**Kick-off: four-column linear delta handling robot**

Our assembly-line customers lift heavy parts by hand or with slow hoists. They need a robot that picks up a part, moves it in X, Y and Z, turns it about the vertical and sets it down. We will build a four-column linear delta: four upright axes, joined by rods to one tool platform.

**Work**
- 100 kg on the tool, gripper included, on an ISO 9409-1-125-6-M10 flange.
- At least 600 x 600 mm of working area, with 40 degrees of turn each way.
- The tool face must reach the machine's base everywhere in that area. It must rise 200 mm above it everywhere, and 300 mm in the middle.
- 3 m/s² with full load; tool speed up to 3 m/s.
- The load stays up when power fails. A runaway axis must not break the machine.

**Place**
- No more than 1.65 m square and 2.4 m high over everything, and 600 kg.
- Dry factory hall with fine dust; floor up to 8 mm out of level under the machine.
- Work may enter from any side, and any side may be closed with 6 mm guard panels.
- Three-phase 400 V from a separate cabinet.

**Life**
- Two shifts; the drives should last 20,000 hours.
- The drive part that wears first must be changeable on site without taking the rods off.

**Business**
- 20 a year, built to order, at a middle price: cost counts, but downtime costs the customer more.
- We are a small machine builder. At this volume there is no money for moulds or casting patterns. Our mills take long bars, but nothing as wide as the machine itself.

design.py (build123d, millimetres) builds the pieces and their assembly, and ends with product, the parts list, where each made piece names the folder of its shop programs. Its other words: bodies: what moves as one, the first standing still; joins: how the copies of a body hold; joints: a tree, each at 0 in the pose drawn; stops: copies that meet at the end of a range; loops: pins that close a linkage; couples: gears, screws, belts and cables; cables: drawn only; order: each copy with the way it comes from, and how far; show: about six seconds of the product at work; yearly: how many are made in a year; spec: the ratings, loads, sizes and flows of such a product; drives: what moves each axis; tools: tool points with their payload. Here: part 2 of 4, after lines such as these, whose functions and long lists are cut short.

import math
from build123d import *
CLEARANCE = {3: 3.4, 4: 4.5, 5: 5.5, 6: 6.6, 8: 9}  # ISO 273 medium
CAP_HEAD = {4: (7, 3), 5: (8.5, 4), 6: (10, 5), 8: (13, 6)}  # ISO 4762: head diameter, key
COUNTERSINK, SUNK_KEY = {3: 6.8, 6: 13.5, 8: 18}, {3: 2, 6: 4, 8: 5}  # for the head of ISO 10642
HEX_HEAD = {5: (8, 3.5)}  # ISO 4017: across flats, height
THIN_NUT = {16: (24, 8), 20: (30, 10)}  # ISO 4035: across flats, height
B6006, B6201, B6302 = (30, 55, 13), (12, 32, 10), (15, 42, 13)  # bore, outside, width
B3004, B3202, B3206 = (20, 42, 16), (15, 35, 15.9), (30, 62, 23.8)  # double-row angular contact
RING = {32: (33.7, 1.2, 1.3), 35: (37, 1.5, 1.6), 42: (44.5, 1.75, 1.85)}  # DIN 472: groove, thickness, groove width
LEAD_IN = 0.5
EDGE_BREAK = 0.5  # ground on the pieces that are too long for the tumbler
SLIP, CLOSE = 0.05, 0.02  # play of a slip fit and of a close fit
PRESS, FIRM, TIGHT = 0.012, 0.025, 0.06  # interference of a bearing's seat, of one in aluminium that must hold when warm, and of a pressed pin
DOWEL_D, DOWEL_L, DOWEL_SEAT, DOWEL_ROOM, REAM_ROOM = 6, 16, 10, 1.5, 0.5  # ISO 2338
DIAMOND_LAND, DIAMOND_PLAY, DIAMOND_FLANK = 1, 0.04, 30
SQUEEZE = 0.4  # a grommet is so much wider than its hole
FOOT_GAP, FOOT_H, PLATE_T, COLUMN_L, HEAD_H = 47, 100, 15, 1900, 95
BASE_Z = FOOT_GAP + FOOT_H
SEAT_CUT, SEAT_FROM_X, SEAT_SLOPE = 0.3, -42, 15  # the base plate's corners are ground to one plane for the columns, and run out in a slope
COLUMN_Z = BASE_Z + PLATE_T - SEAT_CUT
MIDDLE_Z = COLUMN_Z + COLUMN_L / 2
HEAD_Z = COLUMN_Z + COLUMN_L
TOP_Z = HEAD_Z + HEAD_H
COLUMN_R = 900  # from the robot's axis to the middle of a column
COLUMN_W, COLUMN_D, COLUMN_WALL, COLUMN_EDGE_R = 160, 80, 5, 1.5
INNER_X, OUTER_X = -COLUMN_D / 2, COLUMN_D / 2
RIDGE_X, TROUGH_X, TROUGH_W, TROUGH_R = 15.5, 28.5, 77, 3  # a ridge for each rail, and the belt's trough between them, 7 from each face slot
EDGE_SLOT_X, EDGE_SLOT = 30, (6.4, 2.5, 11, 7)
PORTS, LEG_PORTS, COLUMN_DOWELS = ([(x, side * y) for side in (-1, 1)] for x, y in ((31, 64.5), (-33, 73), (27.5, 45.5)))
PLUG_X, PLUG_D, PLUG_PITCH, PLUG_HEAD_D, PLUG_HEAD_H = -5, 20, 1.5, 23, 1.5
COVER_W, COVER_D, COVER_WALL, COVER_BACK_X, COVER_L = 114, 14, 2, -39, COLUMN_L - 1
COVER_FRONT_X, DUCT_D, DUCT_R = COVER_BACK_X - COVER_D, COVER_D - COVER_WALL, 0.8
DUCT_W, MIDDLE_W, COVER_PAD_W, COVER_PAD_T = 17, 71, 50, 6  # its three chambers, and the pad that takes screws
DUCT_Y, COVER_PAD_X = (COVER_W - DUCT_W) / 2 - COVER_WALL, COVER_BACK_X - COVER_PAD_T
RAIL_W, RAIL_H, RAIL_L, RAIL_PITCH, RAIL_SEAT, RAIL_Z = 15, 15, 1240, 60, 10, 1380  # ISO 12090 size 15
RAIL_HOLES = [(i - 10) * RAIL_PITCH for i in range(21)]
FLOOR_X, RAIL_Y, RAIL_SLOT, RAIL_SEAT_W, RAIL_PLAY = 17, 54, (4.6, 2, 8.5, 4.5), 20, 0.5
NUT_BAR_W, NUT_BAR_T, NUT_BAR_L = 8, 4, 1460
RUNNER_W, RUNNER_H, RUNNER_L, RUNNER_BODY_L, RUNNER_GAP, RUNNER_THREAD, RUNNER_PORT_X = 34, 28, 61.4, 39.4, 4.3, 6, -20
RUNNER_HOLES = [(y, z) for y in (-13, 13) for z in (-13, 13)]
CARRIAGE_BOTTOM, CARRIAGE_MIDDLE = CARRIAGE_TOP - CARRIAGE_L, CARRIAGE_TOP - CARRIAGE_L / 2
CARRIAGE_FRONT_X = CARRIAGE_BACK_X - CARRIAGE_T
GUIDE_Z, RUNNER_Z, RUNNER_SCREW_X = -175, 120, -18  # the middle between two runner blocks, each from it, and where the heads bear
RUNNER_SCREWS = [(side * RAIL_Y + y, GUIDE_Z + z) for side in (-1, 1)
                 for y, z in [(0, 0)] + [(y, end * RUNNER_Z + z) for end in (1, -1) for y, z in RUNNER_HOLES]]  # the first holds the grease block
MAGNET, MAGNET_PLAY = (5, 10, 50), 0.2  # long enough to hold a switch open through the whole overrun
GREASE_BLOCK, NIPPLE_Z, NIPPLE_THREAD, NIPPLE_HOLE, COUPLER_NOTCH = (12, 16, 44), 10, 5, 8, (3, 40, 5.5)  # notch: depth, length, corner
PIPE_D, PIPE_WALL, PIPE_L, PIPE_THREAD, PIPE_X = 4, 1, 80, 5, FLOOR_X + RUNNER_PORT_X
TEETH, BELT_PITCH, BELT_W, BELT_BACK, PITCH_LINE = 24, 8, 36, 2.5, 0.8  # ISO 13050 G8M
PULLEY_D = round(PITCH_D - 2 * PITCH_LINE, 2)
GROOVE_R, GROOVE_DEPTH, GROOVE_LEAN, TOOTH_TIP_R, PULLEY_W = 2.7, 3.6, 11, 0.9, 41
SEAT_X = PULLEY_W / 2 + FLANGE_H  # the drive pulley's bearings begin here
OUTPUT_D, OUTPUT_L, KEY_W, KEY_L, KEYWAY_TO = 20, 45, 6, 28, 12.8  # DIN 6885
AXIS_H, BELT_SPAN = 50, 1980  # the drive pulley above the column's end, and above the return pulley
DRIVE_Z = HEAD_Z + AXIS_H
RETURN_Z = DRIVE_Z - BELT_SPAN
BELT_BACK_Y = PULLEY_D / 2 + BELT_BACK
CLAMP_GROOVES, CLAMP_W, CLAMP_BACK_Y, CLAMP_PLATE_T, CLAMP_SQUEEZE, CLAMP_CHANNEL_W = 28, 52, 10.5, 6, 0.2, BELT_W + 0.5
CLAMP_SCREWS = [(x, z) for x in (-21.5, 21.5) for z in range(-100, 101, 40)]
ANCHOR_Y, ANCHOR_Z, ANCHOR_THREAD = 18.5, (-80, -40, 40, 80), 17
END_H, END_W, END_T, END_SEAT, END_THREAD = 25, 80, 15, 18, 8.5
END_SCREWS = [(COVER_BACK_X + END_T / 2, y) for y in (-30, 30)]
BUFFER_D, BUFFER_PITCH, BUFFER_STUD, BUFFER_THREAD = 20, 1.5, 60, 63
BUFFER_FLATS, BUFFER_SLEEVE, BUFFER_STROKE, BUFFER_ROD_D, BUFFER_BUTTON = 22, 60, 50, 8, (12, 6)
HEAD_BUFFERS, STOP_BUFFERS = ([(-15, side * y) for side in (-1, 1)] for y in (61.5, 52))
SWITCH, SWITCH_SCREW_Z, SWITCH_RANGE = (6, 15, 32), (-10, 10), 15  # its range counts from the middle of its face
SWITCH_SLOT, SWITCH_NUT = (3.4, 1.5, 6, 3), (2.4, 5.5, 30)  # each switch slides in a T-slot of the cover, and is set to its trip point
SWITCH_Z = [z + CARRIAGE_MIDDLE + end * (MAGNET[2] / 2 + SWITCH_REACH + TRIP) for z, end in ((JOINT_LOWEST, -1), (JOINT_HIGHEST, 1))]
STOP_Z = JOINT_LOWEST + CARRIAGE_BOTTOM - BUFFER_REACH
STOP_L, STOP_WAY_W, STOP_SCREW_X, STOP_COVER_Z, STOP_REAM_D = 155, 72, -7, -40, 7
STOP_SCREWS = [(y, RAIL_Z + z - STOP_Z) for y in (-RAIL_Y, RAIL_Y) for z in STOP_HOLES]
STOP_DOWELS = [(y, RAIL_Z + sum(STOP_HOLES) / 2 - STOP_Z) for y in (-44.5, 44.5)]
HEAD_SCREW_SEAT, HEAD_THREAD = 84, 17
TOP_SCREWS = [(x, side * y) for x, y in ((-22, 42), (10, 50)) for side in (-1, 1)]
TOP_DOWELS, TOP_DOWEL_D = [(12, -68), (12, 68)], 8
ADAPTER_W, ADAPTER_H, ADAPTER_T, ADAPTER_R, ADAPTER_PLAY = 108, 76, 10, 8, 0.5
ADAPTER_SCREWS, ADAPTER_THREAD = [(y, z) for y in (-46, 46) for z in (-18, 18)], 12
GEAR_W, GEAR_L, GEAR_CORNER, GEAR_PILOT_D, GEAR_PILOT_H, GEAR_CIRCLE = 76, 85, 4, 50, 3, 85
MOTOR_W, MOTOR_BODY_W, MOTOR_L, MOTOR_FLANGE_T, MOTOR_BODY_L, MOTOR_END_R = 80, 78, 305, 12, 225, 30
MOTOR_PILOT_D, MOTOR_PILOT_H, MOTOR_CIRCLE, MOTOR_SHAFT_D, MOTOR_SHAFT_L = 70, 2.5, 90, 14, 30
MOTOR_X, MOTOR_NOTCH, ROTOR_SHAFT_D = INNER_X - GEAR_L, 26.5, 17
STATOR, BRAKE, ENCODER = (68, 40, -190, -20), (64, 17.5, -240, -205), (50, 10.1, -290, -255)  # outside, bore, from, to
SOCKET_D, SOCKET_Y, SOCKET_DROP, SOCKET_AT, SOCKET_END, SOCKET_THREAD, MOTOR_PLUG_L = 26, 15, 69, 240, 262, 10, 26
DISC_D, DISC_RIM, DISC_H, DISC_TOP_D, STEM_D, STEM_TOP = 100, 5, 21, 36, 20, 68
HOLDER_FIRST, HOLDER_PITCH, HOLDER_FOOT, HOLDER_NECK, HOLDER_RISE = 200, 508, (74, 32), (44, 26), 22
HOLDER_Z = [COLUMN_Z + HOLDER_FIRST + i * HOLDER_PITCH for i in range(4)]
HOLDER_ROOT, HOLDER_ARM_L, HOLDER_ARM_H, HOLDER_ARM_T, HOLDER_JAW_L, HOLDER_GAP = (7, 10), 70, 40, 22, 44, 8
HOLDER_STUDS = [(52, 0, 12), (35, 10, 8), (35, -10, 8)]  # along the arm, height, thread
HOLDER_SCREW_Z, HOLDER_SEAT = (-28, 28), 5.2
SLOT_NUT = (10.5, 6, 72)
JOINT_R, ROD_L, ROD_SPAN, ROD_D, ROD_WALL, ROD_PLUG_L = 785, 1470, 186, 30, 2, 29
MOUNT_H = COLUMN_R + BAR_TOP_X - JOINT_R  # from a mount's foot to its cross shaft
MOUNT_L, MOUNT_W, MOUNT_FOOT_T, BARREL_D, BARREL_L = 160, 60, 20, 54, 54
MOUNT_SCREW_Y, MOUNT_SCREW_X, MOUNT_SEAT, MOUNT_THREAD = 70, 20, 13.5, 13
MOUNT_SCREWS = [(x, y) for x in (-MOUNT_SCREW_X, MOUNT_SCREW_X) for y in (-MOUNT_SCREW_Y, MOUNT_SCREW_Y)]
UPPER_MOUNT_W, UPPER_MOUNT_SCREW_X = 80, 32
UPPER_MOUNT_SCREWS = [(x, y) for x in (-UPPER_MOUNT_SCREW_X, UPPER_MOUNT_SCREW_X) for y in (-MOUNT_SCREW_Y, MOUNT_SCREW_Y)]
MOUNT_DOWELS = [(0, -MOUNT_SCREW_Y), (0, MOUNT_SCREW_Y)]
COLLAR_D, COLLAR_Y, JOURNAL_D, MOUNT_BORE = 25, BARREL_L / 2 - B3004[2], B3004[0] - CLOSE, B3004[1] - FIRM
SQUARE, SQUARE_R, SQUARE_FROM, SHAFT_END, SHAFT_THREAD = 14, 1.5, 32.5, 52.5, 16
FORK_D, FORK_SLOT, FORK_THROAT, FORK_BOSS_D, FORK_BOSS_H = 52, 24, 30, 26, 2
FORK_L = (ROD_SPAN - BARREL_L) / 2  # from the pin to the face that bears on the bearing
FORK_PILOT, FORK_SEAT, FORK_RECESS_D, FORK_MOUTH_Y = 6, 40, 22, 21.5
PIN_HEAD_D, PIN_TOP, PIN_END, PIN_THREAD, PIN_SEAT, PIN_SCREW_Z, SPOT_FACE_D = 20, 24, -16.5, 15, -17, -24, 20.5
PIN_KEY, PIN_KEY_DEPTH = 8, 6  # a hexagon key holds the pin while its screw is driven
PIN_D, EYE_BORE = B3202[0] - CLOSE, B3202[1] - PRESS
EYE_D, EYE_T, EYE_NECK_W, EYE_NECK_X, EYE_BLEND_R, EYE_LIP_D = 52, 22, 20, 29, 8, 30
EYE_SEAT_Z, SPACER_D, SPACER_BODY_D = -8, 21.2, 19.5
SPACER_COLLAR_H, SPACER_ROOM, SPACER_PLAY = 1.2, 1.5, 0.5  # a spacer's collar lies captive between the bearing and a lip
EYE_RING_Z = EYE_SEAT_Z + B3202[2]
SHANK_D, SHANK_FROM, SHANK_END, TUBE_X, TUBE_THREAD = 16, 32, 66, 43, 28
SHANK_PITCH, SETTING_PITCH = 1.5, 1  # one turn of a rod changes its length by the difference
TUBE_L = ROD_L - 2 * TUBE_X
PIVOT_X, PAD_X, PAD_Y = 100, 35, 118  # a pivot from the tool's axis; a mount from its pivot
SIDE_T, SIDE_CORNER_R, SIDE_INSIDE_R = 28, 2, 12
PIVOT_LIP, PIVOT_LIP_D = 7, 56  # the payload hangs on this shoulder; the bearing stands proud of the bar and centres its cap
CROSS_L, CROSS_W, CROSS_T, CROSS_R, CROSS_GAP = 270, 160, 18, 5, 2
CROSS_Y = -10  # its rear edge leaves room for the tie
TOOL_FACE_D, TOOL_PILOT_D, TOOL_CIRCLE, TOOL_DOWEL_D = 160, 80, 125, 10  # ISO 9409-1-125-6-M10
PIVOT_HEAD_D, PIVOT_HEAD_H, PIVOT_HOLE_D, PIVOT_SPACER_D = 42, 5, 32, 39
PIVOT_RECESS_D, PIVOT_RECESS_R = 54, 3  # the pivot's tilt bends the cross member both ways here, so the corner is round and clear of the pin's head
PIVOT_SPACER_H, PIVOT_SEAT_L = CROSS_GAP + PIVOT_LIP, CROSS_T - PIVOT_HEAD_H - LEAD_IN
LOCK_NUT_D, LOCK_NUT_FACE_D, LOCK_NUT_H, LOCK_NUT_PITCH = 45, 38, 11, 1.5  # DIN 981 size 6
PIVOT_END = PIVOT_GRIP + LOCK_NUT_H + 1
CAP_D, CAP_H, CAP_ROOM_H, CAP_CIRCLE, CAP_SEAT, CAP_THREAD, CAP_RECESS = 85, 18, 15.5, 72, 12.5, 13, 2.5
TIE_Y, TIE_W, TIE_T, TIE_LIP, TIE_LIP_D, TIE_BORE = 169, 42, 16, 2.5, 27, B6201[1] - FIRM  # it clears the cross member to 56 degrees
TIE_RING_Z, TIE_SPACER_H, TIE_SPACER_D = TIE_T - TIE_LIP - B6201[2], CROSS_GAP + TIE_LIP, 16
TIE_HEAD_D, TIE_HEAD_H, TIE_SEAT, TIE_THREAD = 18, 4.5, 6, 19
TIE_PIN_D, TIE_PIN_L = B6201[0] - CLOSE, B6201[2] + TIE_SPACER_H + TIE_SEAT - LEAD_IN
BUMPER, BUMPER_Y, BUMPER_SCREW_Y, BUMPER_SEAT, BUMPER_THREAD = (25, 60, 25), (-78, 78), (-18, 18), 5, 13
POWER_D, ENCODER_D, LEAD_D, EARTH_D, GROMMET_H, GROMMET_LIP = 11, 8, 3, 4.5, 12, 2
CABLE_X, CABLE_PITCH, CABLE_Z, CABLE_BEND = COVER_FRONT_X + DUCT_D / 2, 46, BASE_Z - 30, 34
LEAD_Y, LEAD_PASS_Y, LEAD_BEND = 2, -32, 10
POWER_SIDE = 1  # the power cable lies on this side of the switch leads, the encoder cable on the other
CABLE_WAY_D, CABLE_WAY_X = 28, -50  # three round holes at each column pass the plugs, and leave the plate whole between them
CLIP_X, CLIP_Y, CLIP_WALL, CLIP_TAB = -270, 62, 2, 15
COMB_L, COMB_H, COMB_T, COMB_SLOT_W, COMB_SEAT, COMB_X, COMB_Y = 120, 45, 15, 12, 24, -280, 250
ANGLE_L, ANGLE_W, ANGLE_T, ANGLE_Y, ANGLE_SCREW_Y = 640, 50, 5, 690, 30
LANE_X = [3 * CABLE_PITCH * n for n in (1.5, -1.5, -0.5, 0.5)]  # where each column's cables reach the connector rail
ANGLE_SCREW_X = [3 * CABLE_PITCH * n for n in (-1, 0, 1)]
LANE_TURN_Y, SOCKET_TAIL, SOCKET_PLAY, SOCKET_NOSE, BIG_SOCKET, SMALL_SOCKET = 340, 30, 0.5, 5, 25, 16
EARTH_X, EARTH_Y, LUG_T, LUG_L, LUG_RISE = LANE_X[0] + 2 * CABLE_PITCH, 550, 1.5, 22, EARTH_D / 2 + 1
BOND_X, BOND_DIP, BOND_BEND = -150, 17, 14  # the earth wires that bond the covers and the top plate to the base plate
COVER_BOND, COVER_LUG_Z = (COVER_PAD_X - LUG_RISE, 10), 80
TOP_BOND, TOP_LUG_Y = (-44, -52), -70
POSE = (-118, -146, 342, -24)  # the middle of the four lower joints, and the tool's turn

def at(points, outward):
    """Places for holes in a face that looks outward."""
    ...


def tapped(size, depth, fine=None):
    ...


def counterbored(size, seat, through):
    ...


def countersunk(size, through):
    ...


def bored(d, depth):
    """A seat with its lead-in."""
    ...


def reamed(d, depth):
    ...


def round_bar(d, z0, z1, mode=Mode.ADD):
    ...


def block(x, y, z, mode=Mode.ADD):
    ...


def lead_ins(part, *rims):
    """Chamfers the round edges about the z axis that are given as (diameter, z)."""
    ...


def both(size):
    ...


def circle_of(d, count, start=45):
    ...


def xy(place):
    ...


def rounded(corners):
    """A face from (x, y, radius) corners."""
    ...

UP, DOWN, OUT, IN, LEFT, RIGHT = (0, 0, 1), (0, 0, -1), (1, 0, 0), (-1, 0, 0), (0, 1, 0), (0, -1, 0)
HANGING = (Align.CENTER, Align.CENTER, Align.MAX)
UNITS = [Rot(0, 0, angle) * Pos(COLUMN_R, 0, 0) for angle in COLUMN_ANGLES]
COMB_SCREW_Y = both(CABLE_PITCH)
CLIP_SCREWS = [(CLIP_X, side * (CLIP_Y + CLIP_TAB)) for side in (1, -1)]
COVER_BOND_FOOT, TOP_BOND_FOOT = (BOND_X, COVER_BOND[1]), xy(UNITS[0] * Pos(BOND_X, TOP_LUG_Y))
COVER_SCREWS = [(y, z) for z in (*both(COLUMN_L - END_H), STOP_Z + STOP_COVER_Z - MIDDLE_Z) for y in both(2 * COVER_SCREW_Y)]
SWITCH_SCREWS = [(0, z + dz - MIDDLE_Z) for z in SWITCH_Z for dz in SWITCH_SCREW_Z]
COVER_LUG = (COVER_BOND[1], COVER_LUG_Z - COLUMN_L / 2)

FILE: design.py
# ================================================================ joints and rods
def joint_mount(width, screws):
    """The cross shaft runs along y through the origin; the foot is below."""
    (groove_d, ring_t, groove_w), foot_top = RING[B3004[1]], MOUNT_FOOT_T - MOUNT_H
    with BuildPart() as mount:
        block(both(width), both(MOUNT_L), (-MOUNT_H, foot_top))
        with BuildSketch(Plane.XZ):
            Circle(BARREL_D / 2)
            Rectangle(BARREL_D, -foot_top, align=(Align.CENTER, Align.MAX))
        extrude(amount=BARREL_L / 2, both=True)
        for side in (1, -1):
            with at([(0, side * BARREL_L / 2, 0)], (0, side, 0)):
                bored(MOUNT_BORE, BARREL_L / 2)
            with at([(0, side * (COLLAR_Y - ring_t + groove_w), 0)], (0, side, 0)):  # each circlip bears on its groove's inner wall
                Cylinder(groove_d / 2, groove_w, align=HANGING, mode=Mode.SUBTRACT)
        with at([(x, y, foot_top) for x, y in screws], UP):
            counterbored(6, MOUNT_FOOT_T - MOUNT_SEAT, MOUNT_FOOT_T)
        with at([(x, y, -MOUNT_H) for x, y in MOUNT_DOWELS], DOWN):
            reamed(DOWEL_D, DOWEL_L / 2)
    return mount.part


def make_bearing_mount():
    return joint_mount(MOUNT_W, MOUNT_SCREWS)


def make_upper_bearing_mount():
    return joint_mount(UPPER_MOUNT_W, UPPER_MOUNT_SCREWS)


def make_cross_shaft():
    # Its squares keep the two forks' pins parallel. Its collar is ground to the span over its mount's circlips, which leaves no end play
    with BuildPart() as shaft:
        round_bar(JOURNAL_D, -SQUARE_FROM, SQUARE_FROM)
        round_bar(COLLAR_D, -COLLAR_Y, COLLAR_Y)
        lead_ins(shaft, (JOURNAL_D, -SQUARE_FROM), (JOURNAL_D, SQUARE_FROM))
        with BuildSketch():
            RectangleRounded(SQUARE - SLIP, SQUARE - SLIP, SQUARE_R)
        extrude(amount=SHAFT_END, both=True)
        chamfer([edge for edge in shaft.edges() if abs(edge.center().Z) > SHAFT_END - 0.01], LEAD_IN)
        for side in (1, -1):
            with at([(0, 0, side * SHAFT_END)], (0, 0, side)):
                tapped(8, SHAFT_THREAD)
    return shaft.part


def make_fork():
    """The pin runs along z through the origin; the hub points to -y."""
    with BuildPart() as fork:
        with BuildSketch():
            with BuildLine():
                RadiusArc((0, FORK_D / 2), (FORK_D / 2, 0), FORK_D / 2)
                shoulder = FORK_BOSS_H - FORK_L
                Polyline((FORK_D / 2, 0), (FORK_D / 2, shoulder + 1), (FORK_D / 2 - 1, shoulder), (FORK_BOSS_D / 2, shoulder),
                         (FORK_BOSS_D / 2, -FORK_L), (0, -FORK_L), (0, FORK_D / 2))
            make_face()
        revolve(axis=Axis.Y)
        block(both(2 * FORK_D), (-FORK_THROAT, FORK_D), both(FORK_SLOT), Mode.SUBTRACT)
        with BuildSketch(Plane.YZ):  # the slot's lead-in
            Polygon(*[(FORK_MOUTH_Y + run, side * (FORK_SLOT / 2 + run)) for run, side in ((0, 1), (0, -1), (FORK_SLOT, -1), (FORK_SLOT, 1))], align=None)
        extrude(amount=FORK_D, both=True, mode=Mode.SUBTRACT)
        with at([(0, -FORK_L, 0)], RIGHT):
            bored(B3004[0], FORK_PILOT)
        block(both(SQUARE), (-FORK_L, 0), both(SQUARE), Mode.SUBTRACT)
        with at([(0, -FORK_THROAT, 0)], LEFT):
            Hole(FORK_RECESS_D / 2, FORK_SEAT - FORK_THROAT)
        round_bar(PIN_HEAD_D, 0, FORK_D, Mode.SUBTRACT)
        with Locations((0, 0, FORK_D / 2)):
            mouth = FORK_D / 2 - PIN_TOP + LEAD_IN
            Cone(PIN_HEAD_D / 2, PIN_HEAD_D / 2 + mouth, mouth, align=HANGING, mode=Mode.SUBTRACT)
        with at([(0, 0, -FORK_SLOT / 2)], UP):
            bored(B3202[0], -FORK_SLOT / 2 - PIN_SEAT)
        round_bar(SPOT_FACE_D, -FORK_D, PIN_SCREW_Z, Mode.SUBTRACT)
        with at([(0, 0, PIN_SCREW_Z)], DOWN):
            countersunk(8, FORK_D / 2)
    return fork.part


def make_joint_pin():
    """Its head presses the inner ring and the spacer against the far cheek."""
    with BuildPart() as pin:
        round_bar(PIN_D, PIN_END, EYE_RING_Z)
        round_bar(PIN_HEAD_D - CLOSE, EYE_RING_Z, PIN_TOP)
        lead_ins(pin, (PIN_D, PIN_END), (PIN_HEAD_D - CLOSE, EYE_RING_Z), (PIN_HEAD_D - CLOSE, PIN_TOP))
        with at([(0, 0, PIN_END)], DOWN):
            tapped(8, PIN_THREAD)
        with BuildSketch(Plane.XY.offset(PIN_TOP)):
            RegularPolygon(PIN_KEY / 2, 6, major_radius=False)
        extrude(amount=-PIN_KEY_DEPTH, mode=Mode.SUBTRACT)
        with at([(0, 0, PIN_TOP)], UP):
            Hole(PIN_KEY / 2 - SLIP, PIN_KEY_DEPTH + 2)
    return pin.part


def spacer(bore, collar, body, height):
    """The collar is on top, toward the bearing."""
    with BuildPart() as ring:
        round_bar(body, 0, height)
        round_bar(collar, height - SPACER_COLLAR_H, height)
        round_bar(bore + 2 * SLIP, 0, height, Mode.SUBTRACT)
        lead_ins(ring, (bore + 2 * SLIP, height))
    return ring.part


SPACER_H = FORK_SLOT / 2 + EYE_SEAT_Z


def make_joint_spacer():
    return spacer(B3202[0], SPACER_D, SPACER_BODY_D, SPACER_H)


def eye_outline(length=EYE_NECK_X):
    with BuildSketch() as outline:
        Circle(EYE_D / 2)
        Rectangle(length, EYE_NECK_W, align=(Align.MIN, Align.CENTER))
        fillet([v for v in outline.vertices() if 0 < v.X < EYE_D / 2 and abs(v.Y) > 1], EYE_BLEND_R)
    return outline.face()


def rod_eye(pitch):
    outline, (groove_d, _, groove_w) = eye_outline(), RING[B3202[1]]
    with BuildPart() as eye:
        extrude(outline, amount=EYE_T / 2, both=True)
        with BuildSketch(Plane.YZ.offset(EYE_NECK_X)):
            Circle(SHANK_D / 2)
        extrude(amount=SHANK_END - EYE_NECK_X)
        chamfer(eye.edges().sort_by(Axis.X)[-1], pitch)
        with at([(0, 0, EYE_T / 2)], UP):
            bored(EYE_BORE, EYE_T / 2 - EYE_SEAT_Z)
            Hole(EYE_LIP_D / 2, EYE_T / 2 - EYE_SEAT_Z + SPACER_ROOM)
            Hole((SPACER_BODY_D + SPACER_PLAY) / 2, EYE_T)
        round_bar(groove_d, EYE_RING_Z, EYE_RING_Z + groove_w, Mode.SUBTRACT)
    return eye.part


def make_bearing_eye():
    return rod_eye(SHANK_PITCH)


def make_setting_eye():
    return rod_eye(SETTING_PITCH)


ROD_ENDS = ((0, -1, SHANK_PITCH), (TUBE_L, 1, SETTING_PITCH))  # place, outward, pitch


def make_rod():
    # A tube with a plug welded into each end, drawn as one piece; the plugs are faced and tapped after welding
    with BuildPart() as rod:
        round_bar(ROD_D, 0, TUBE_L)
        for z, outward, pitch in ROD_ENDS:
            with at([(0, 0, z)], (0, 0, outward)):
                tapped(SHANK_D, TUBE_THREAD, pitch)
        round_bar(ROD_D - 2 * ROD_WALL, ROD_PLUG_L, TUBE_L - ROD_PLUG_L, Mode.SUBTRACT)
    return rod.part


# ================================================================ platform
PADS = [Pos(PAD_X, side * PAD_Y) * Rot(0, 0, side * 45) for side in (1, -1)]


def side_bar_corners():
    """A pad under each mount, and the web between them."""
    pad = [(-1, -1, SIDE_INSIDE_R), (1, -1, SIDE_CORNER_R), (1, 1, SIDE_CORNER_R), (-1, 1, SIDE_CORNER_R)]
    half = [(*xy(PADS[0] * Pos(x * MOUNT_W / 2, y * MOUNT_L / 2)), r) for x, y, r in pad]
    return half + [(x, -y, r) for x, y, r in half[::-1]]


def on_pads(points):
    return [xy(pad * Pos(x, y)) for pad in PADS for x, y in points]


SIDE_EDGE_X = min(x for x, _, _ in side_bar_corners())
BUMPER_SCREWS = [(SIDE_EDGE_X, y + dy, -SIDE_T / 2) for y in BUMPER_Y for dy in BUMPER_SCREW_Y]


def make_side_bar():
    """The pivot is the z axis; the mounts stand on z = 0."""
    outline = rounded(side_bar_corners())
    with BuildPart() as bar:
        extrude(outline, amount=-SIDE_T)
        with at([(0, 0)], UP):
            bored(B3206[1], SIDE_T - PIVOT_LIP)
            Hole(PIVOT_LIP_D / 2, SIDE_T)
        with at(on_pads(MOUNT_SCREWS), UP):
            tapped(6, MOUNT_THREAD)
        with at(on_pads(MOUNT_DOWELS), UP):
            reamed(DOWEL_D, DOWEL_L / 2)
        with at(circle_of(CAP_CIRCLE, 4), UP):
            tapped(5, CAP_THREAD)
        with at([(0, y, -SIDE_T) for y in (-TIE_Y, TIE_Y)], DOWN):  # one serves the right bar, the other the left
            bored(B6201[0], TIE_SEAT)
            tapped(6, TIE_THREAD)
        with at(BUMPER_SCREWS, IN):
            tapped(5, BUMPER_THREAD)
    return bar.part


TOOL_SCREWS, TOOL_DOWEL = circle_of(TOOL_CIRCLE, 6, 0), circle_of(TOOL_CIRCLE, 1, 270)
PIVOTS = [(PIVOT_X, 0), (-PIVOT_X, 0)]


def make_cross_member():
    """The tool face is z = 0."""
    with BuildPart() as member:
        with BuildSketch() as outline:
            with Locations((0, CROSS_Y)):
                RectangleRounded(CROSS_L, CROSS_W, CROSS_R)
            Circle(TOOL_FACE_D / 2)  # it stands out behind as a lobe
            fillet(outline.vertices().sort_by_distance((0, TOOL_FACE_D / 2))[:2], CROSS_R)
        extrude(amount=CROSS_T)
        with at([(0, 0)], DOWN):
            bored(TOOL_PILOT_D, CROSS_T)
        with at(TOOL_SCREWS, DOWN):
            Hole(10 / 2, CROSS_T)
        with at(TOOL_DOWEL, DOWN):
            reamed(TOOL_DOWEL_D, TOOL_DOWEL_D)
        with at(PIVOTS, DOWN):
            Hole(PIVOT_RECESS_D / 2, PIVOT_HEAD_H)
        fillet(member.edges(Select.LAST).filter_by(GeomType.CIRCLE).group_by(Axis.Z)[-1], PIVOT_RECESS_R)
        with at([(x, y, PIVOT_HEAD_H) for x, y in PIVOTS], DOWN):
            bored(PIVOT_HOLE_D, CROSS_T)
    return member.part


def make_pivot_pin():
    with BuildPart() as pin:
        round_bar(PIVOT_HEAD_D, -PIVOT_HEAD_H, 0)
        round_bar(PIVOT_HOLE_D + TIGHT, 0, PIVOT_SEAT_L)
        round_bar(B3206[0], 0, PIVOT_END)
        lead_ins(pin, (PIVOT_HOLE_D + TIGHT, PIVOT_SEAT_L))
        chamfer(pin.edges().sort_by(Axis.Z)[-1], 1)
    return pin.part


def make_pivot_spacer():
    return spacer(B3206[0], PIVOT_SPACER_D, PIVOT_SPACER_D, PIVOT_SPACER_H)


def make_pivot_cap():
    # Its recess goes over the outer ring and holds it down
    with BuildPart() as cap:
        round_bar(CAP_D, 0, CAP_H)
        round_bar(B3206[1] + SLIP, 0, CAP_RECESS, Mode.SUBTRACT)
        round_bar(PIVOT_LIP_D, 0, CAP_ROOM_H, Mode.SUBTRACT)
        lead_ins(cap, (CAP_D, CAP_H), (B3206[1] + SLIP, 0))
        with at([(x, y, CAP_H) for x, y in circle_of(CAP_CIRCLE, 4)], UP):
            counterbored(5, CAP_H - CAP_SEAT, CAP_H)
    return cap.part


def make_tie():
    # It makes a parallelogram with the cross member; without it only the slender rods' twist would resist one tilt of the platform
    groove_d, _, groove_w = RING[B6201[1]]
    with BuildPart() as tie:
        with BuildSketch():
            SlotCenterToCenter(2 * PIVOT_X, TIE_W)
        extrude(amount=TIE_T)
        with at(PIVOTS, DOWN):
            bored(TIE_BORE, TIE_T - TIE_LIP)
            Hole(TIE_LIP_D / 2, TIE_T - TIE_LIP + SPACER_ROOM)
            Hole((TIE_SPACER_D + SPACER_PLAY) / 2, TIE_T)
        with Locations(*PIVOTS):
            round_bar(groove_d, TIE_RING_Z - groove_w, TIE_RING_Z, Mode.SUBTRACT)
    return tie.part


def make_tie_pin():
    # Its head presses the inner ring and the spacer against the side bar
    with BuildPart() as pin:
        round_bar(TIE_HEAD_D, -TIE_HEAD_H, 0)
        round_bar(TIE_PIN_D, 0, TIE_PIN_L)
        lead_ins(pin, (TIE_PIN_D, TIE_PIN_L))
        with at([(0, 0, -TIE_HEAD_H)], DOWN):
            countersunk(6, TIE_HEAD_H + TIE_PIN_L)
    return pin.part


def make_tie_spacer():
    return spacer(B6201[0], TIE_HEAD_D, TIE_SPACER_D, TIE_SPACER_H)


# ================================================================ cable ways
CABLE_DROP = BASE_Z - CABLE_Z


def make_connector_rail():
    # An angle under the base plate's rear edge
    with BuildPart() as rail:
        block(both(ANGLE_L), (0, ANGLE_W), (0, ANGLE_T))
        block(both(ANGLE_L), (0, ANGLE_T), (0, ANGLE_W))
        root = rail.edges().sort_by_distance((0, ANGLE_T, ANGLE_T))[0]
        chamfer([edge for edge in rail.edges() if edge != root], EDGE_BREAK)
        with at([(x, ANGLE_SCREW_Y, 0) for x in ANGLE_SCREW_X], DOWN):
            Hole(CLEARANCE[5] / 2, ANGLE_T)
        with at([(x + side * CABLE_PITCH, 0, CABLE_DROP) for x in LANE_X for side in (1, -1)], RIGHT):
            Hole((BIG_SOCKET + SOCKET_PLAY) / 2, ANGLE_T)
        with at([(x, 0, CABLE_DROP) for x in LANE_X + [EARTH_X]], RIGHT):
            Hole((SMALL_SOCKET + SOCKET_PLAY) / 2, ANGLE_T)
    return rail.part


def make_cable_comb():
    # Its slots open toward the base plate, so that it goes over the finished cables
    with BuildPart() as comb:
        block(both(COMB_T), both(COMB_L), (-COMB_H, 0))
        with BuildSketch(Plane.YZ):
            with GridLocations(CABLE_PITCH, 0, 3, 1):
                SlotCenterToCenter(2 * CABLE_DROP, COMB_SLOT_W, rotation=90)
        extrude(amount=COMB_T, both=True, mode=Mode.SUBTRACT)
        with at([(0, y, -COMB_H) for y in COMB_SCREW_Y], DOWN):
            counterbored(5, COMB_H - COMB_SEAT, COMB_H)
    return comb.part


# ================================================================ bought parts
def cap_screw(d, length):
    head, key = CAP_HEAD[d]
    with BuildPart() as screw:
        round_bar(d, -length, 0)
        round_bar(head, 0, d)
        lead_ins(screw, (d, -length), (head, d))
        with BuildSketch(Plane.XY.offset(d)):
            RegularPolygon(key / 2, 6, major_radius=False)
        extrude(amount=-0.55 * d, mode=Mode.SUBTRACT)
    return screw.part


def countersunk_screw(d, length):
    with BuildPart() as screw:
        round_bar(d, -length, 0)
        Cone(d / 2, 1.12 * d, 0.62 * d, align=HANGING)
        lead_ins(screw, (d, -length))
        with BuildSketch():
            RegularPolygon(SUNK_KEY[d] / 2, 6, major_radius=False)
        extrude(amount=-0.44 * d, mode=Mode.SUBTRACT)
    return screw.part


def hex_screw(d, length):
    flats, height = HEX_HEAD[d]
    with BuildPart() as screw:
        with BuildSketch():
            RegularPolygon(flats / 2, 6, major_radius=False, rotation=30)
        extrude(amount=height)
        round_bar(d, -length, 0)
        lead_ins(screw, (d, -length))
    return screw.part


def thin_nut(d, sizes=THIN_NUT):
    flats, height = sizes[d]
    with BuildPart() as nut:
        with BuildSketch():
            RegularPolygon(flats / 2, 6, major_radius=False)
            Circle(d / 2, mode=Mode.SUBTRACT)
        extrude(amount=height)
    return nut.part


def make_lock_nut():
    with BuildPart() as nut:
        round_bar(LOCK_NUT_FACE_D, 0, 1)
        round_bar(LOCK_NUT_D, 1, LOCK_NUT_H)
        round_bar(B3206[0], 0, LOCK_NUT_H, Mode.SUBTRACT)
        with PolarLocations(LOCK_NUT_D / 2, 4):
            Box(4, 5, 2 * LOCK_NUT_H, mode=Mode.SUBTRACT)
    return nut.part


def washer(bore, outside, height):
    with BuildPart() as ring:
        round_bar(outside, 0, height)
        round_bar(bore, 0, height, Mode.SUBTRACT)
    return ring.part


def dowel(d, length):
    with BuildPart() as pin:
        round_bar(d, 0, length)
        lead_ins(pin, (d, 0), (d, length))
    return pin.part


def diamond_pin(d):
    """The round shank is below, and is pressed in so that it can't turn; the head's lands face +x and -x."""
    shank, head, slope = d + FIRM, d - DIAMOND_PLAY, math.tan(math.radians(DIAMOND_FLANK))
    tip = (math.sqrt(head ** 2 - DIAMOND_LAND ** 2) + DIAMOND_LAND / slope) / 2
    with BuildPart() as pin:
        round_bar(shank, 0, DOWEL_L / 2)
        round_bar(head, DOWEL_L / 2, DOWEL_L)
        lead_ins(pin, (shank, 0), (head, DOWEL_L))
        with BuildSketch(Plane.XY.offset(DOWEL_L / 2)):
            Circle(d)
            Polygon((tip, 0), (0, tip * slope), (-tip, 0), (0, -tip * slope), mode=Mode.SUBTRACT)
        extrude(amount=DOWEL_L / 2, mode=Mode.SUBTRACT)
    return pin.part


def inner_ring(bore, outside, width):  # balls, cage and seals are drawn as part of the outer ring
    return washer(bore, bore + 0.32 * (outside - bore), width)


def outer_ring(bore, outside, width):
    return washer(bore + 0.32 * (outside - bore) + 2 * SLIP, outside, width)


def circlip(bore):
    groove, thickness, _ = RING[bore]
    with BuildPart() as ring:
        round_bar(groove, 0, thickness)
        round_bar(0.86 * bore, 0, thickness, Mode.SUBTRACT)
        block((0, bore), both(bore / 5), (0, thickness), Mode.SUBTRACT)
    return ring.part


def rail_section(play=0.0):
    side, waist = RAIL_W / 2 + play, RAIL_W / 2 - 2 + play
    half = [(0, side, 0), (-4.5, side, 0), (-6.5, waist, 0), (-9, waist, 0), (-11, side, 0), (1 - RAIL_H - play, side, 0), (-RAIL_H - play, side - 1, 0)]
    return rounded(half + [(x, -y, r) for x, y, r in half[::-1]])


def make_rail():
    section = rail_section()
    with BuildPart() as rail:
        extrude(section, amount=RAIL_L / 2, both=True)
        with at([(-RAIL_H, 0, z) for z in RAIL_HOLES], IN):
            counterbored(4, RAIL_H - RAIL_SEAT, RAIL_H)
    return rail.part


def make_runner_block():
    section = rail_section(SLIP)
    with BuildPart() as runner:
        block((-RUNNER_H, -RUNNER_GAP), both(RUNNER_W), both(RUNNER_BODY_L))
        block((1 - RUNNER_H, -RUNNER_GAP), both(RUNNER_W - 1), both(RUNNER_L))  # end caps with wipers
        extrude(section, amount=RUNNER_L, both=True, mode=Mode.SUBTRACT)
        with at([(-RUNNER_H, y, z) for y, z in RUNNER_HOLES], IN):
            Hole(4 / 2, RUNNER_THREAD)
        with at([(RUNNER_PORT_X, 0, RUNNER_L / 2)], UP):
            Hole(PIPE_D / 2, RUNNER_THREAD)
    return runner.part


def make_grease_nipple():  # DIN 71412 A
    with BuildPart() as nipple:
        with BuildSketch():
            RegularPolygon(7 / 2, 6, major_radius=False)
        extrude(amount=3)
        round_bar(6, -NIPPLE_THREAD, 0)
        round_bar(4.8, 0, 6)
        with Locations((0, 0, 7)):
            Sphere(6.5 / 2)
    return nipple.part

def make_belt():
    # Its two ends meet in the clamp and travel with it. It is drawn closed, without its teeth, and as part of the frame
    with BuildPart() as belt:
        with BuildSketch(Plane.YZ):
            SlotCenterToCenter(BELT_SPAN, 2 * BELT_BACK_Y, rotation=90)
            SlotCenterToCenter(BELT_SPAN, PULLEY_D, rotation=90, mode=Mode.SUBTRACT)
        extrude(amount=BELT_W / 2, both=True)
    return belt.part


def make_buffer():
    # A shock absorber in a sleeve whose face is the hard stop. Body and piston are drawn as one piece
    (button_d, button_h), tip = BUFFER_BUTTON, BUFFER_SLEEVE + BUFFER_STROKE
    with BuildPart() as buffer:
        with BuildSketch():
            RegularPolygon(BUFFER_FLATS / 2, 6, major_radius=False)
        extrude(amount=BUFFER_SLEEVE)
        round_bar(button_d + 1, BUFFER_SLEEVE - button_h - 1, BUFFER_SLEEVE, Mode.SUBTRACT)
        round_bar(BUFFER_D, -BUFFER_STUD, 0)
        round_bar(BUFFER_ROD_D, 0, tip)
        round_bar(button_d, tip - button_h, tip)
        lead_ins(buffer, (BUFFER_D, -BUFFER_STUD), (button_d, tip))
    return buffer.part


def make_limit_switch():
    # It lies in the cover, and senses the passing magnet through the wall
    with BuildPart() as switch:
        block((-SWITCH[0], 0), both(SWITCH[1]), both(SWITCH[2]))
        with at([(-SWITCH[0], 0, z) for z in SWITCH_SCREW_Z], IN):
            countersunk(3, SWITCH[0])
    return switch.part


def make_switch_nut():
    with BuildPart() as nut:
        block((0, SWITCH_NUT[0]), both(SWITCH_NUT[1]), both(SWITCH_NUT[2]))
        with at([(0, 0, z) for z in SWITCH_SCREW_Z], IN):
            Hole(3 / 2, SWITCH_NUT[0])
    return nut.part


def make_magnet():
    with BuildPart() as magnet:
        Box(*MAGNET)
    return magnet.part


def make_turn_bumper():
    with BuildPart() as bumper:
        block((-BUMPER[0], 0), both(BUMPER[1]), both(BUMPER[2]))
        fillet(bumper.edges().group_by(Axis.X)[0], 2)
        with at([(-BUMPER[0], y, 0) for y in BUMPER_SCREW_Y], IN):
            counterbored(5, BUMPER[0] - BUMPER_SEAT, BUMPER[0])
    return bumper.part


def make_plug():
    with BuildPart() as plug:
        round_bar(PLUG_HEAD_D, 0, PLUG_HEAD_H)
        round_bar(PLUG_D, -COLUMN_WALL, 0)
        lead_ins(plug, (PLUG_HEAD_D, PLUG_HEAD_H), (PLUG_D, -COLUMN_WALL))
        with BuildSketch(Plane.XY.offset(PLUG_HEAD_H)):
            RegularPolygon(4, 6, major_radius=False)
        extrude(amount=-4, mode=Mode.SUBTRACT)
    return plug.part


def make_levelling_foot():
    with BuildPart() as foot:
        round_bar(DISC_D, 0, DISC_RIM)
        with Locations((0, 0, DISC_H)):
            Cone(DISC_D / 2, DISC_TOP_D / 2, DISC_H - DISC_RIM, align=HANGING)
            Sphere(STEM_D / 2 + 2)
        round_bar(STEM_D, DISC_H, STEM_TOP)
    return foot.part


HOLDER_ARM = Plane(origin=HOLDER_ROOT, x_dir=(-1, 1, 0), z_dir=(1, 1, 0))  # it points along a side of the frame


def holder_arm_outline(start, margin=0):
    with BuildSketch() as outline:
        with Locations((HOLDER_ARM_L - HOLDER_ARM_H / 2, 0)):
            Circle(HOLDER_ARM_H / 2 - margin)
            Rectangle(HOLDER_ARM_L - HOLDER_ARM_H / 2 - start, HOLDER_ARM_H - 2 * margin, align=(Align.MAX, Align.CENTER))
    return outline.face()


def make_panel_holder():
    """It stands on a column's edge (y = 0)."""
    arm, jaw = holder_arm_outline(0), holder_arm_outline(HOLDER_ARM_L - HOLDER_JAW_L, -1)
    with BuildPart() as holder:
        for rise, size in ((0, HOLDER_FOOT), (HOLDER_RISE, HOLDER_NECK)):
            with BuildSketch(Plane.XZ.offset(-rise)):
                SlotOverall(*size, rotation=90)
        loft(ruled=True)
        extrude(HOLDER_ARM * arm, amount=HOLDER_ARM_T / 2, both=True)
        extrude(HOLDER_ARM * jaw, amount=HOLDER_GAP / 2, both=True, mode=Mode.SUBTRACT)
        for u, v, d in HOLDER_STUDS:
            with Locations(HOLDER_ARM.location * Pos(u, v, HOLDER_ARM_T / 2)):
                Hole(d / 2, HOLDER_ARM_T / 2)
        with at([(0, HOLDER_RISE, z) for z in HOLDER_SCREW_Z], LEFT):
            counterbored(6, HOLDER_RISE - HOLDER_SEAT, HOLDER_RISE)
    return holder.part


def make_holder_jaw():
    # The holder's pressure plate and its three screws, drawn as one piece
    outline = holder_arm_outline(HOLDER_ARM_L - HOLDER_JAW_L, 2)
    with BuildPart() as jaw:
        extrude(HOLDER_ARM.offset(HOLDER_GAP / 2) * outline, amount=-2)
        for u, v, d in HOLDER_STUDS:
            with BuildSketch(HOLDER_ARM.offset(HOLDER_GAP / 2)):
                with Locations((u, v)):
                    Circle(d / 2)
            extrude(amount=(HOLDER_ARM_T - HOLDER_GAP) / 2 + 0.5)
    return jaw.part


def make_slot_nut():
    width, thickness, length = SLOT_NUT
    with BuildPart() as nut:
        block(both(width), (-thickness, 0), both(length))
        with at([(0, 0, z) for z in HOLDER_SCREW_Z], LEFT):
            Hole(6 / 2, thickness)
    return nut.part


GEAR_INSIDE = [(25, -20, GEAR_PILOT_H), (56, -42, -20), (32, -80, -42.5)]  # journal, planet carrier, clamp hub; no teeth, and no screw in the hub


def make_gearbox():
    """The output face is z = 0."""
    with BuildPart() as gearbox:
        with BuildSketch():
            RectangleRounded(GEAR_W, GEAR_W, GEAR_CORNER)
        extrude(amount=-GEAR_L)
        with BuildSketch(Plane.XY.offset(-GEAR_L)):
            RectangleRounded(MOTOR_W, MOTOR_W, GEAR_CORNER)
        extrude(amount=MOTOR_FLANGE_T)
        round_bar(GEAR_PILOT_D - SLIP, 0, GEAR_PILOT_H)
        round_bar(MOTOR_PILOT_D, -GEAR_L, -GEAR_L + MOTOR_PILOT_H + LEAD_IN, Mode.SUBTRACT)
        for d, z0, z1 in GEAR_INSIDE:
            round_bar(d + 2 * SLIP, z0 - 2, z1 + SLIP, Mode.SUBTRACT)
        with at(circle_of(GEAR_CIRCLE, 4), UP):
            Hole(6 / 2, ADAPTER_THREAD)
        with at([(x, y, -GEAR_L) for x, y in circle_of(MOTOR_CIRCLE, 4)], DOWN):
            Hole(5 / 2, MOTOR_FLANGE_T)
    return gearbox.part


def make_gearbox_output():
    with BuildPart() as shaft:
        for size in GEAR_INSIDE[:2]:
            round_bar(*size)
        round_bar(OUTPUT_D, 0, OUTPUT_L + GEAR_PILOT_H)
        lead_ins(shaft, (OUTPUT_D, OUTPUT_L + GEAR_PILOT_H))
        block((0, KEYWAY_TO - 0.3), both(KEY_W), (OUTPUT_L - KEY_L, OUTPUT_L))
    return shaft.part


def make_gearbox_input():
    with BuildPart() as hub:
        round_bar(*GEAR_INSIDE[2])
        round_bar(MOTOR_SHAFT_D, -GEAR_L, MOTOR_SHAFT_L + 1 - GEAR_L, Mode.SUBTRACT)
    return hub.part


def make_servomotor():
    """The flange is z = 0; the two angled sockets stand toward +x."""
    with BuildPart() as motor:
        with BuildSketch():
            RectangleRounded(MOTOR_W, MOTOR_W, GEAR_CORNER)
            with Locations(*circle_of(MOTOR_CIRCLE, 4)):
                Circle(CLEARANCE[5] / 2, mode=Mode.SUBTRACT)
        extrude(amount=-MOTOR_FLANGE_T)
        with BuildSketch(Plane.XY.offset(-MOTOR_FLANGE_T)):
            Rectangle(MOTOR_BODY_W, MOTOR_BODY_W)
            with GridLocations(MOTOR_W, MOTOR_W, 2, 2):
                RectangleRounded(MOTOR_W - 2 * MOTOR_NOTCH, MOTOR_W - 2 * MOTOR_NOTCH, 5, mode=Mode.SUBTRACT)
        extrude(amount=MOTOR_FLANGE_T - MOTOR_BODY_L)
        with BuildSketch(Plane.XY.offset(-MOTOR_BODY_L)):
            RectangleRounded(GEAR_W, GEAR_W, MOTOR_END_R)
        extrude(amount=MOTOR_BODY_L - MOTOR_L)
        fillet(motor.edges().group_by(Axis.Z)[0], 4)
        round_bar(MOTOR_PILOT_D - SLIP, 0, MOTOR_PILOT_H)
        for y in (-SOCKET_Y, SOCKET_Y):
            with BuildSketch(Plane.YZ.offset(SOCKET_DROP)):
                with Locations((y, -SOCKET_AT)):
                    RectangleRounded(SOCKET_D + 1, SOCKET_D + 1, 6)
            extrude(amount=MOTOR_NOTCH - SOCKET_DROP)
            with Locations((SOCKET_DROP, y, 0)):
                round_bar(SOCKET_D, -SOCKET_END, SOCKET_D / 2 - SOCKET_AT)
                round_bar(23, -SOCKET_END - SOCKET_THREAD, -SOCKET_END)
        for outside, _, z0, z1 in (STATOR, BRAKE, ENCODER):
            round_bar(outside, z0, z1, Mode.SUBTRACT)
        round_bar(ROTOR_SHAFT_D + 2 * SLIP, ENCODER[3], MOTOR_PILOT_H, Mode.SUBTRACT)
    return motor.part


def make_motor_rotor():
    with BuildPart() as rotor:
        round_bar(MOTOR_SHAFT_D, 0, MOTOR_SHAFT_L)
        round_bar(ROTOR_SHAFT_D, ENCODER[3] + 1, MOTOR_PILOT_H)
        round_bar(STATOR[1] - 1, STATOR[2] + SLIP, STATOR[3] - SLIP)
        round_bar(ENCODER[1] - 2 * SLIP, ENCODER[2] + 5, 0)
    return rotor.part


def motor_ring(outside, bore, z0, z1):
    with BuildPart() as ring:
        round_bar(outside, z0, z1)
        round_bar(bore, z0, z1, Mode.SUBTRACT)
    return ring.part


def make_motor_plug():
    with BuildPart() as plug:
        round_bar(SOCKET_D + 1, -MOTOR_PLUG_L, 0)
        chamfer(plug.edges().sort_by(Axis.Z)[0], 3)
        round_bar(23, -SOCKET_THREAD - 2, 0, Mode.SUBTRACT)
    return plug.part


def panel_socket(thread, barrel):
    """A keyed socket that goes in from behind, with its cable on it; the panel's front is z = 0."""
    with BuildPart() as socket:
        with BuildSketch(Plane.XY.offset(-ANGLE_T)):
            RegularPolygon(thread / 2 + 2.5, 6, major_radius=False)
        extrude(amount=-4)
        round_bar(barrel, 0, barrel + SOCKET_NOSE)
        round_bar(thread, -ANGLE_T, SOCKET_NOSE)
        round_bar(thread - 3, -SOCKET_TAIL, 0)
        round_bar(barrel - 3, barrel, barrel + SOCKET_NOSE, Mode.SUBTRACT)
        block((barrel / 2 - 2.5, barrel / 2 - 1), both(2), (barrel, barrel + SOCKET_NOSE))
    return socket.part


POWER_HOLES = [(CABLE_X, POWER_SIDE * CABLE_PITCH, POWER_D)]
ENCODER_HOLES = [(CABLE_X, -POWER_SIDE * CABLE_PITCH, ENCODER_D), (*TOP_BOND, EARTH_D)]
MIDDLE_HOLES = [(CABLE_X, LEAD_Y, LEAD_D), (CABLE_X, -LEAD_Y, LEAD_D), (*COVER_BOND, EARTH_D)]


def cable_holes(holes):
    for x, y, d in holes:
        with Locations((x, y, 0)):
            Cylinder(d / 2, 3 * PLATE_T, mode=Mode.SUBTRACT)


def cover_grommet(side, holes):
    # It grips a cable at the top of a side chamber
    with BuildPart() as grommet:
        with BuildSketch():
            with Locations((CABLE_X, side * DUCT_Y)):
                RectangleRounded(DUCT_D, DUCT_W + SQUEEZE, DUCT_R)
        extrude(amount=GROMMET_H / 2, both=True)
        cable_holes(holes)
    return grommet.part


def plate_grommet(side, holes):
    # It is slit to go round the cables, and shuts their hole in the base plate
    with BuildPart() as grommet:
        with Locations((CABLE_WAY_X, side * CABLE_PITCH)):
            round_bar(CABLE_WAY_D + SQUEEZE, 0, PLATE_T - SEAT_CUT)
            round_bar(CABLE_WAY_D + 2 * GROMMET_LIP, -GROMMET_LIP, 0)
        cable_holes(holes)
    return grommet.part


def cable_clip(d):
    """A P-clip that hangs under z = 0; its screw is the origin."""
    with BuildPart() as clip:
        with BuildSketch(Plane.YZ):
            with Locations((-CLIP_TAB, -d / 2 - CLIP_WALL)):
                Circle(d / 2 + CLIP_WALL)
                Circle(d / 2, mode=Mode.SUBTRACT)
            with Locations((-CLIP_TAB - 1, 0)):
                Rectangle(CLIP_TAB + 7, CLIP_WALL - 0.5, align=(Align.MIN, Align.MAX))
            Rectangle(12, CLIP_WALL, align=(Align.CENTER, Align.MAX))
        extrude(amount=6, both=True)
        Hole(CLEARANCE[5] / 2, CLIP_WALL)
    return clip.part


def make_earth_lug():
    """It hangs under z = 0; its barrel points to +y."""
    with BuildPart() as lug:
        round_bar(10, -LUG_T, 0)
        block(both(5), (0, LUG_L / 2 + 2), (-LUG_T, 0))
        with BuildSketch(Plane.XZ.offset(-LUG_L)):
            with Locations((0, -LUG_RISE)):
                Circle(EARTH_D / 2 + 0.8)
        extrude(amount=LUG_L / 2)
        Hole(5.3 / 2, LUG_T)
    return lug.part


# ================================================================ kinematics
def platform_frames(x, y, z, turn):
    """The cross member's tool face, the right and the left side bar, and the four lower joints."""
    tool = Pos(x, y, z - MOUNT_H - SIDE_T - CROSS_GAP - CROSS_T) * Rot(0, 0, turn)
    bars = [Pos(*xy(tool * Pos(*pivot)), z - MOUNT_H) * Rot(0, 0, 180 * i) for i, pivot in enumerate(PIVOTS)]
    return tool, bars, [bars[bar] * PADS[pad] * Pos(0, 0, MOUNT_H) for bar, pad in ((0, 0), (1, 1), (1, 0), (0, 1))]


def joint_heights(*pose):
    """The upper joints' heights that put the tool in a pose."""
    lower = [joint.position for joint in platform_frames(*pose)[2]]
    return [low.Z + math.sqrt(ROD_L ** 2 - math.dist(xy(unit * Pos(JOINT_R - COLUMN_R, 0)), (low.X, low.Y)) ** 2) for unit, low in zip(UNITS, lower)]


def way(place, direction=UP):
    return tuple((place * Pos(direction)).position - place.position)


def frame(origin, x_dir, z_dir):
    return Plane(origin=origin, x_dir=x_dir, z_dir=z_dir).location


TOOL, SIDE_BARS, LOWER_MOUNTS = platform_frames(*POSE)
HEIGHTS = joint_heights(*POSE)
CARRIAGES = [unit * Pos(0, 0, z) for unit, z in zip(UNITS, HEIGHTS)]
UPPER_MOUNTS = [unit * Pos(JOINT_R - COLUMN_R, 0, z) * Rot(0, -90, 0) for unit, z in zip(UNITS, HEIGHTS)]
MOUNTS = UPPER_MOUNTS + LOWER_MOUNTS
ROD_WAYS = [(up.position - low.position).normalized() for up, low in zip(UPPER_MOUNTS, LOWER_MOUNTS)]
PIN_WAYS = [rod.cross(Vector(way(unit, LEFT))).normalized() for rod, unit in zip(ROD_WAYS, UNITS)]
SHAFTS = [frame(mount.position, Vector(way(UNITS[m % 4], LEFT)).cross(PIN_WAYS[m % 4]), PIN_WAYS[m % 4]) for m, mount in enumerate(MOUNTS)]
FORKS = [shaft * Rot(0, 0, turn) * Pos(0, ROD_SPAN / 2, 0) for shaft in SHAFTS for turn in (0, 180)]
EYES = [frame(fork.position, ROD_WAYS[e // 2 % 4] * (1 if e >= 8 else -1), PIN_WAYS[e // 2 % 4]) for e, fork in enumerate(FORKS)]

# ================================================================ places of all copies
TO_OUT, TO_IN, TO_LEFT, TO_RIGHT, TO_DOWN = Rot(0, 90, 0), Rot(0, -90, 0), Rot(-90, 0, 0), Rot(90, 0, 0), Rot(180, 0, 0)
HERE = Location()


def each(frames, *spots):
    return [place * spot for place in frames for spot in spots or [HERE]]


def pinned(name, frames, holes, *spots, room=REAM_ROOM):
    """A round dowel in the first hole of a pair. The diamond pin is pressed home to the second hole's floor, so the dowel stands higher and enters first."""
    return {f"{name} {kind}": each(frames, *[Pos(*hole) * spot * Pos(0, 0, -sunk) for spot in spots]) for kind, hole, sunk in zip(PIN_KINDS, holes, (0, room))}


PIN_KINDS = ("dowel", "diamond pin")
MIDDLES, HEADS, FEET = (each(UNITS, Pos(0, 0, z)) for z in (MIDDLE_Z, DRIVE_Z, BASE_Z))
DRIVES, RETURNS = each(HEADS, TO_OUT), each(UNITS, Pos(0, 0, RETURN_Z) * TO_OUT)
GEARS, MOTORS = each(DRIVES, Pos(0, 0, INNER_X)), each(DRIVES, Pos(0, 0, MOTOR_X))
RAILS = each(UNITS, *[Pos(FLOOR_X, y, RAIL_Z) for y in (-RAIL_Y, RAIL_Y)])
GUIDES = each(CARRIAGES, *[Pos(0, 0, GUIDE_Z) * side * Pos(0, RAIL_Y, 0) for side in (TO_DOWN, HERE)])
RUNNER_BLOCKS = each(GUIDES, *[end * Pos(FLOOR_X, 0, -RUNNER_Z) for end in (TO_DOWN, HERE)])
CLAMPS = each(CARRIAGES, Pos(0, 0, CARRIAGE_MIDDLE))
ENDS = each(UNITS, Pos(0, 0, COLUMN_Z), Pos(0, 0, HEAD_Z) * TO_DOWN)
STOPS = each(UNITS, Pos(0, 0, STOP_Z))
HOLDERS = each(UNITS, *[Pos(0, 0, z) * side * Pos(EDGE_SLOT_X, COLUMN_W / 2, 0) for side in (HERE, TO_DOWN) for z in HOLDER_Z])
CLIPS = each(UNITS, *[Pos(x, y, TOP_Z) * Rot(0, 0, 0 if y > 0 else 180) for x, y in CLIP_SCREWS])
ANGLE = Pos(0, ANGLE_Y, BASE_Z) * TO_DOWN
PIVOT_BEARINGS = each(SIDE_BARS, Pos(0, 0, PIVOT_LIP - SIDE_T))
TIE = Pos(0, TIE_Y, CROSS_T - TIE_T) * TOOL
TIE_BEARINGS = each([TIE], *[Pos(x, y, TIE_RING_Z) for x, y in PIVOTS])
CAPS = each(PIVOT_BEARINGS, Pos(0, 0, B3206[2] - CAP_RECESS))  # 0.3 clear of the bars, so that they clamp the outer rings
COVER_TOPS = each(MIDDLES, Pos(0, 0, (COVER_L - GROMMET_H) / 2))
EARTH_POINT, EARTH_SOCKET = Pos(EARTH_X, EARTH_Y, BASE_Z), ANGLE * Pos(EARTH_X, 0, CABLE_DROP) * TO_RIGHT
BARREL_OUT = Rot(0, 0, -90)
COVER_LUGS = each(MIDDLES, Pos(COVER_PAD_X, *COVER_LUG) * TO_OUT * BARREL_OUT)
COVER_FOOT_LUGS = each(FEET, Pos(*COVER_BOND_FOOT) * BARREL_OUT)
TOP_LUG, TOP_FOOT_LUG = (UNITS[0] * Pos(BOND_X, TOP_LUG_Y, z) * BARREL_OUT for z in (TOP_Z, BASE_Z))
LUGS = [*COVER_LUGS, TOP_LUG, TOP_FOOT_LUG, *COVER_FOOT_LUGS, EARTH_POINT]


def socket_places(side):
    return [ANGLE * Pos(x + side * CABLE_PITCH, 0, CABLE_DROP) * TO_RIGHT for x in LANE_X]


AT = {
    "Base plate": [Pos(0, 0, BASE_Z)],
    "Top plate": [Pos(0, 0, TOP_Z)],
    "Top screw": each(UNITS, *[Pos(x, y, TOP_Z + PLATE_T) for x, y in TOP_SCREWS]),
    **pinned("Top", UNITS, TOP_DOWELS, Pos(0, 0, TOP_Z - DOWEL_SEAT)),
    "Column": MIDDLES,
    "Column screw": each(FEET, *[Pos(x, y) * TO_DOWN for x, y in PORTS]),
    "Leg screw": each(FEET, *[Pos(x, y) * TO_DOWN for x, y in LEG_PORTS]),
    **pinned("Column", MIDDLES, COLUMN_DOWELS, *[end * Pos(0, 0, COLUMN_L / 2 - DOWEL_SEAT) for end in (TO_DOWN, HERE)], room=DOWEL_ROOM),
    "Column cover": MIDDLES,
    "Cover lid": MIDDLES,
    "Top lid": MIDDLES,
    "Cover screw": each(MIDDLES, *[Pos(COVER_PAD_X, y, z) * TO_IN for y, z in COVER_SCREWS]),
    "Plug": each(MIDDLES, Pos(PLUG_X, COLUMN_W / 2, 0) * TO_LEFT, Pos(PLUG_X, -COLUMN_W / 2, 0) * TO_RIGHT),
    "Panel holder": HOLDERS,
    "Holder jaw": HOLDERS,
    "Holder screw": each(HOLDERS, *[Pos(0, HOLDER_SEAT, z) * TO_LEFT for z in HOLDER_SCREW_Z]),
    "Slot nut": each(HOLDERS, Pos(0, -EDGE_SLOT[1], 0)),
    "Rail": RAILS,
    "Nut bar": each(RAILS, Pos(RAIL_SLOT[1] + NUT_BAR_T / 2, 0, 0)),
    "Rail screw": each(RAILS, *[Pos(-RAIL_SEAT, 0, z) * TO_IN for z in RAIL_HOLES]),
    "End block": ENDS,
    "End screw": each(ENDS, *[Pos(x, y, END_SEAT) for x, y in END_SCREWS]),
    "Stop block": STOPS,
    "Stop screw": each(STOPS, *[Pos(STOP_SCREW_X, y, z) * TO_IN for y, z in STOP_SCREWS]),
    "Stop dowel": each(STOPS, *[Pos(RIDGE_X - DOWEL_L / 2, y, z) * TO_OUT for y, z in STOP_DOWELS]),
    "Buffer": each(UNITS, *[Pos(x, y, STOP_Z) for x, y in STOP_BUFFERS], *[Pos(x, y, HEAD_Z) * TO_DOWN for x, y in HEAD_BUFFERS]),
    "Limit switch": each(UNITS, *[Pos(COVER_PAD_X, 0, z) for z in SWITCH_Z]),
    "Switch nut": each(UNITS, *[Pos(COVER_PAD_X + SWITCH_SLOT[1], 0, z) for z in SWITCH_Z]),
    "Switch screw": each(MIDDLES, *[Pos(COVER_PAD_X - SWITCH[0], y, z) * TO_IN for y, z in SWITCH_SCREWS]),
    "Runner block": RUNNER_BLOCKS,
    "Grease block": GUIDES,
    "Grease pipe": each(RUNNER_BLOCKS, Pos(RUNNER_PORT_X, 0, RUNNER_L / 2 - PIPE_THREAD)),
    "Grease nipple": each(GUIDES, *[Pos(PLUG_X, GREASE_BLOCK[1] / 2, z) * TO_LEFT for z in both(2 * NIPPLE_Z)]),
    "Runner screw": each(CARRIAGES, *[Pos(RUNNER_SCREW_X, y, z) * TO_IN for y, z in RUNNER_SCREWS]),
    "Carriage plate": CARRIAGES,
    "Magnet": each(CLAMPS, Pos(CARRIAGE_FRONT_X + MAGNET[0] / 2, 0, 0)),
    "Belt clamp": CLAMPS,
    "Clamp plate": CLAMPS,
    "Clamp screw": each(CLAMPS, *[Pos(x, CLAMP_BACK_Y, z) * TO_RIGHT for x, z in CLAMP_SCREWS]),
    "Anchor screw": each(CLAMPS, *[Pos(CARRIAGE_FRONT_X, ANCHOR_Y, z) * TO_IN for z in ANCHOR_Z]),
    "Belt": each(HEADS, Pos(0, 0, -BELT_SPAN / 2)),
    "Head block": HEADS,
    "Head screw": each(UNITS, *[Pos(x, y, HEAD_Z + HEAD_SCREW_SEAT) for x, y in PORTS]),
    "Head leg screw": each(UNITS, *[Pos(x, y, HEAD_Z + HEAD_SCREW_SEAT) for x, y in LEG_PORTS]),
    "Drive pulley": DRIVES,
    "Pulley flange": each(DRIVES, *[end * Pos(0, 0, PULLEY_W / 2) for end in (HERE, TO_DOWN)]),
    "Drive bearing inner": each(DRIVES, *[end * Pos(0, 0, SEAT_X) for end in (HERE, TO_DOWN)]),
    "Drive bearing outer": each(DRIVES, *[end * Pos(0, 0, SEAT_X) for end in (HERE, TO_DOWN)]),
    "Motor adapter": GEARS,
    "Adapter screw": each(GEARS, *[Pos(z, y) * TO_DOWN for y, z in ADAPTER_SCREWS]),
    "Gearbox": GEARS,
    "Gearbox output": GEARS,
    "Gearbox input": GEARS,
    "Gearbox screw": each(GEARS, *[Pos(x, y, ADAPTER_T) for x, y in circle_of(GEAR_CIRCLE, 4)]),
    "Servomotor": MOTORS,
    "Motor rotor": MOTORS,
    "Motor stator": MOTORS,
    "Motor brake": MOTORS,
    "Motor encoder": MOTORS,
    "Motor screw": each(MOTORS, *[Pos(x, y, -MOTOR_FLANGE_T) * TO_DOWN for x, y in circle_of(MOTOR_CIRCLE, 4)]),
    "Power plug": each(MOTORS, Pos(SOCKET_DROP, POWER_SIDE * SOCKET_Y, -SOCKET_END)),
    "Encoder plug": each(MOTORS, Pos(SOCKET_DROP, -POWER_SIDE * SOCKET_Y, -SOCKET_END)),
    "Foot block": FEET,
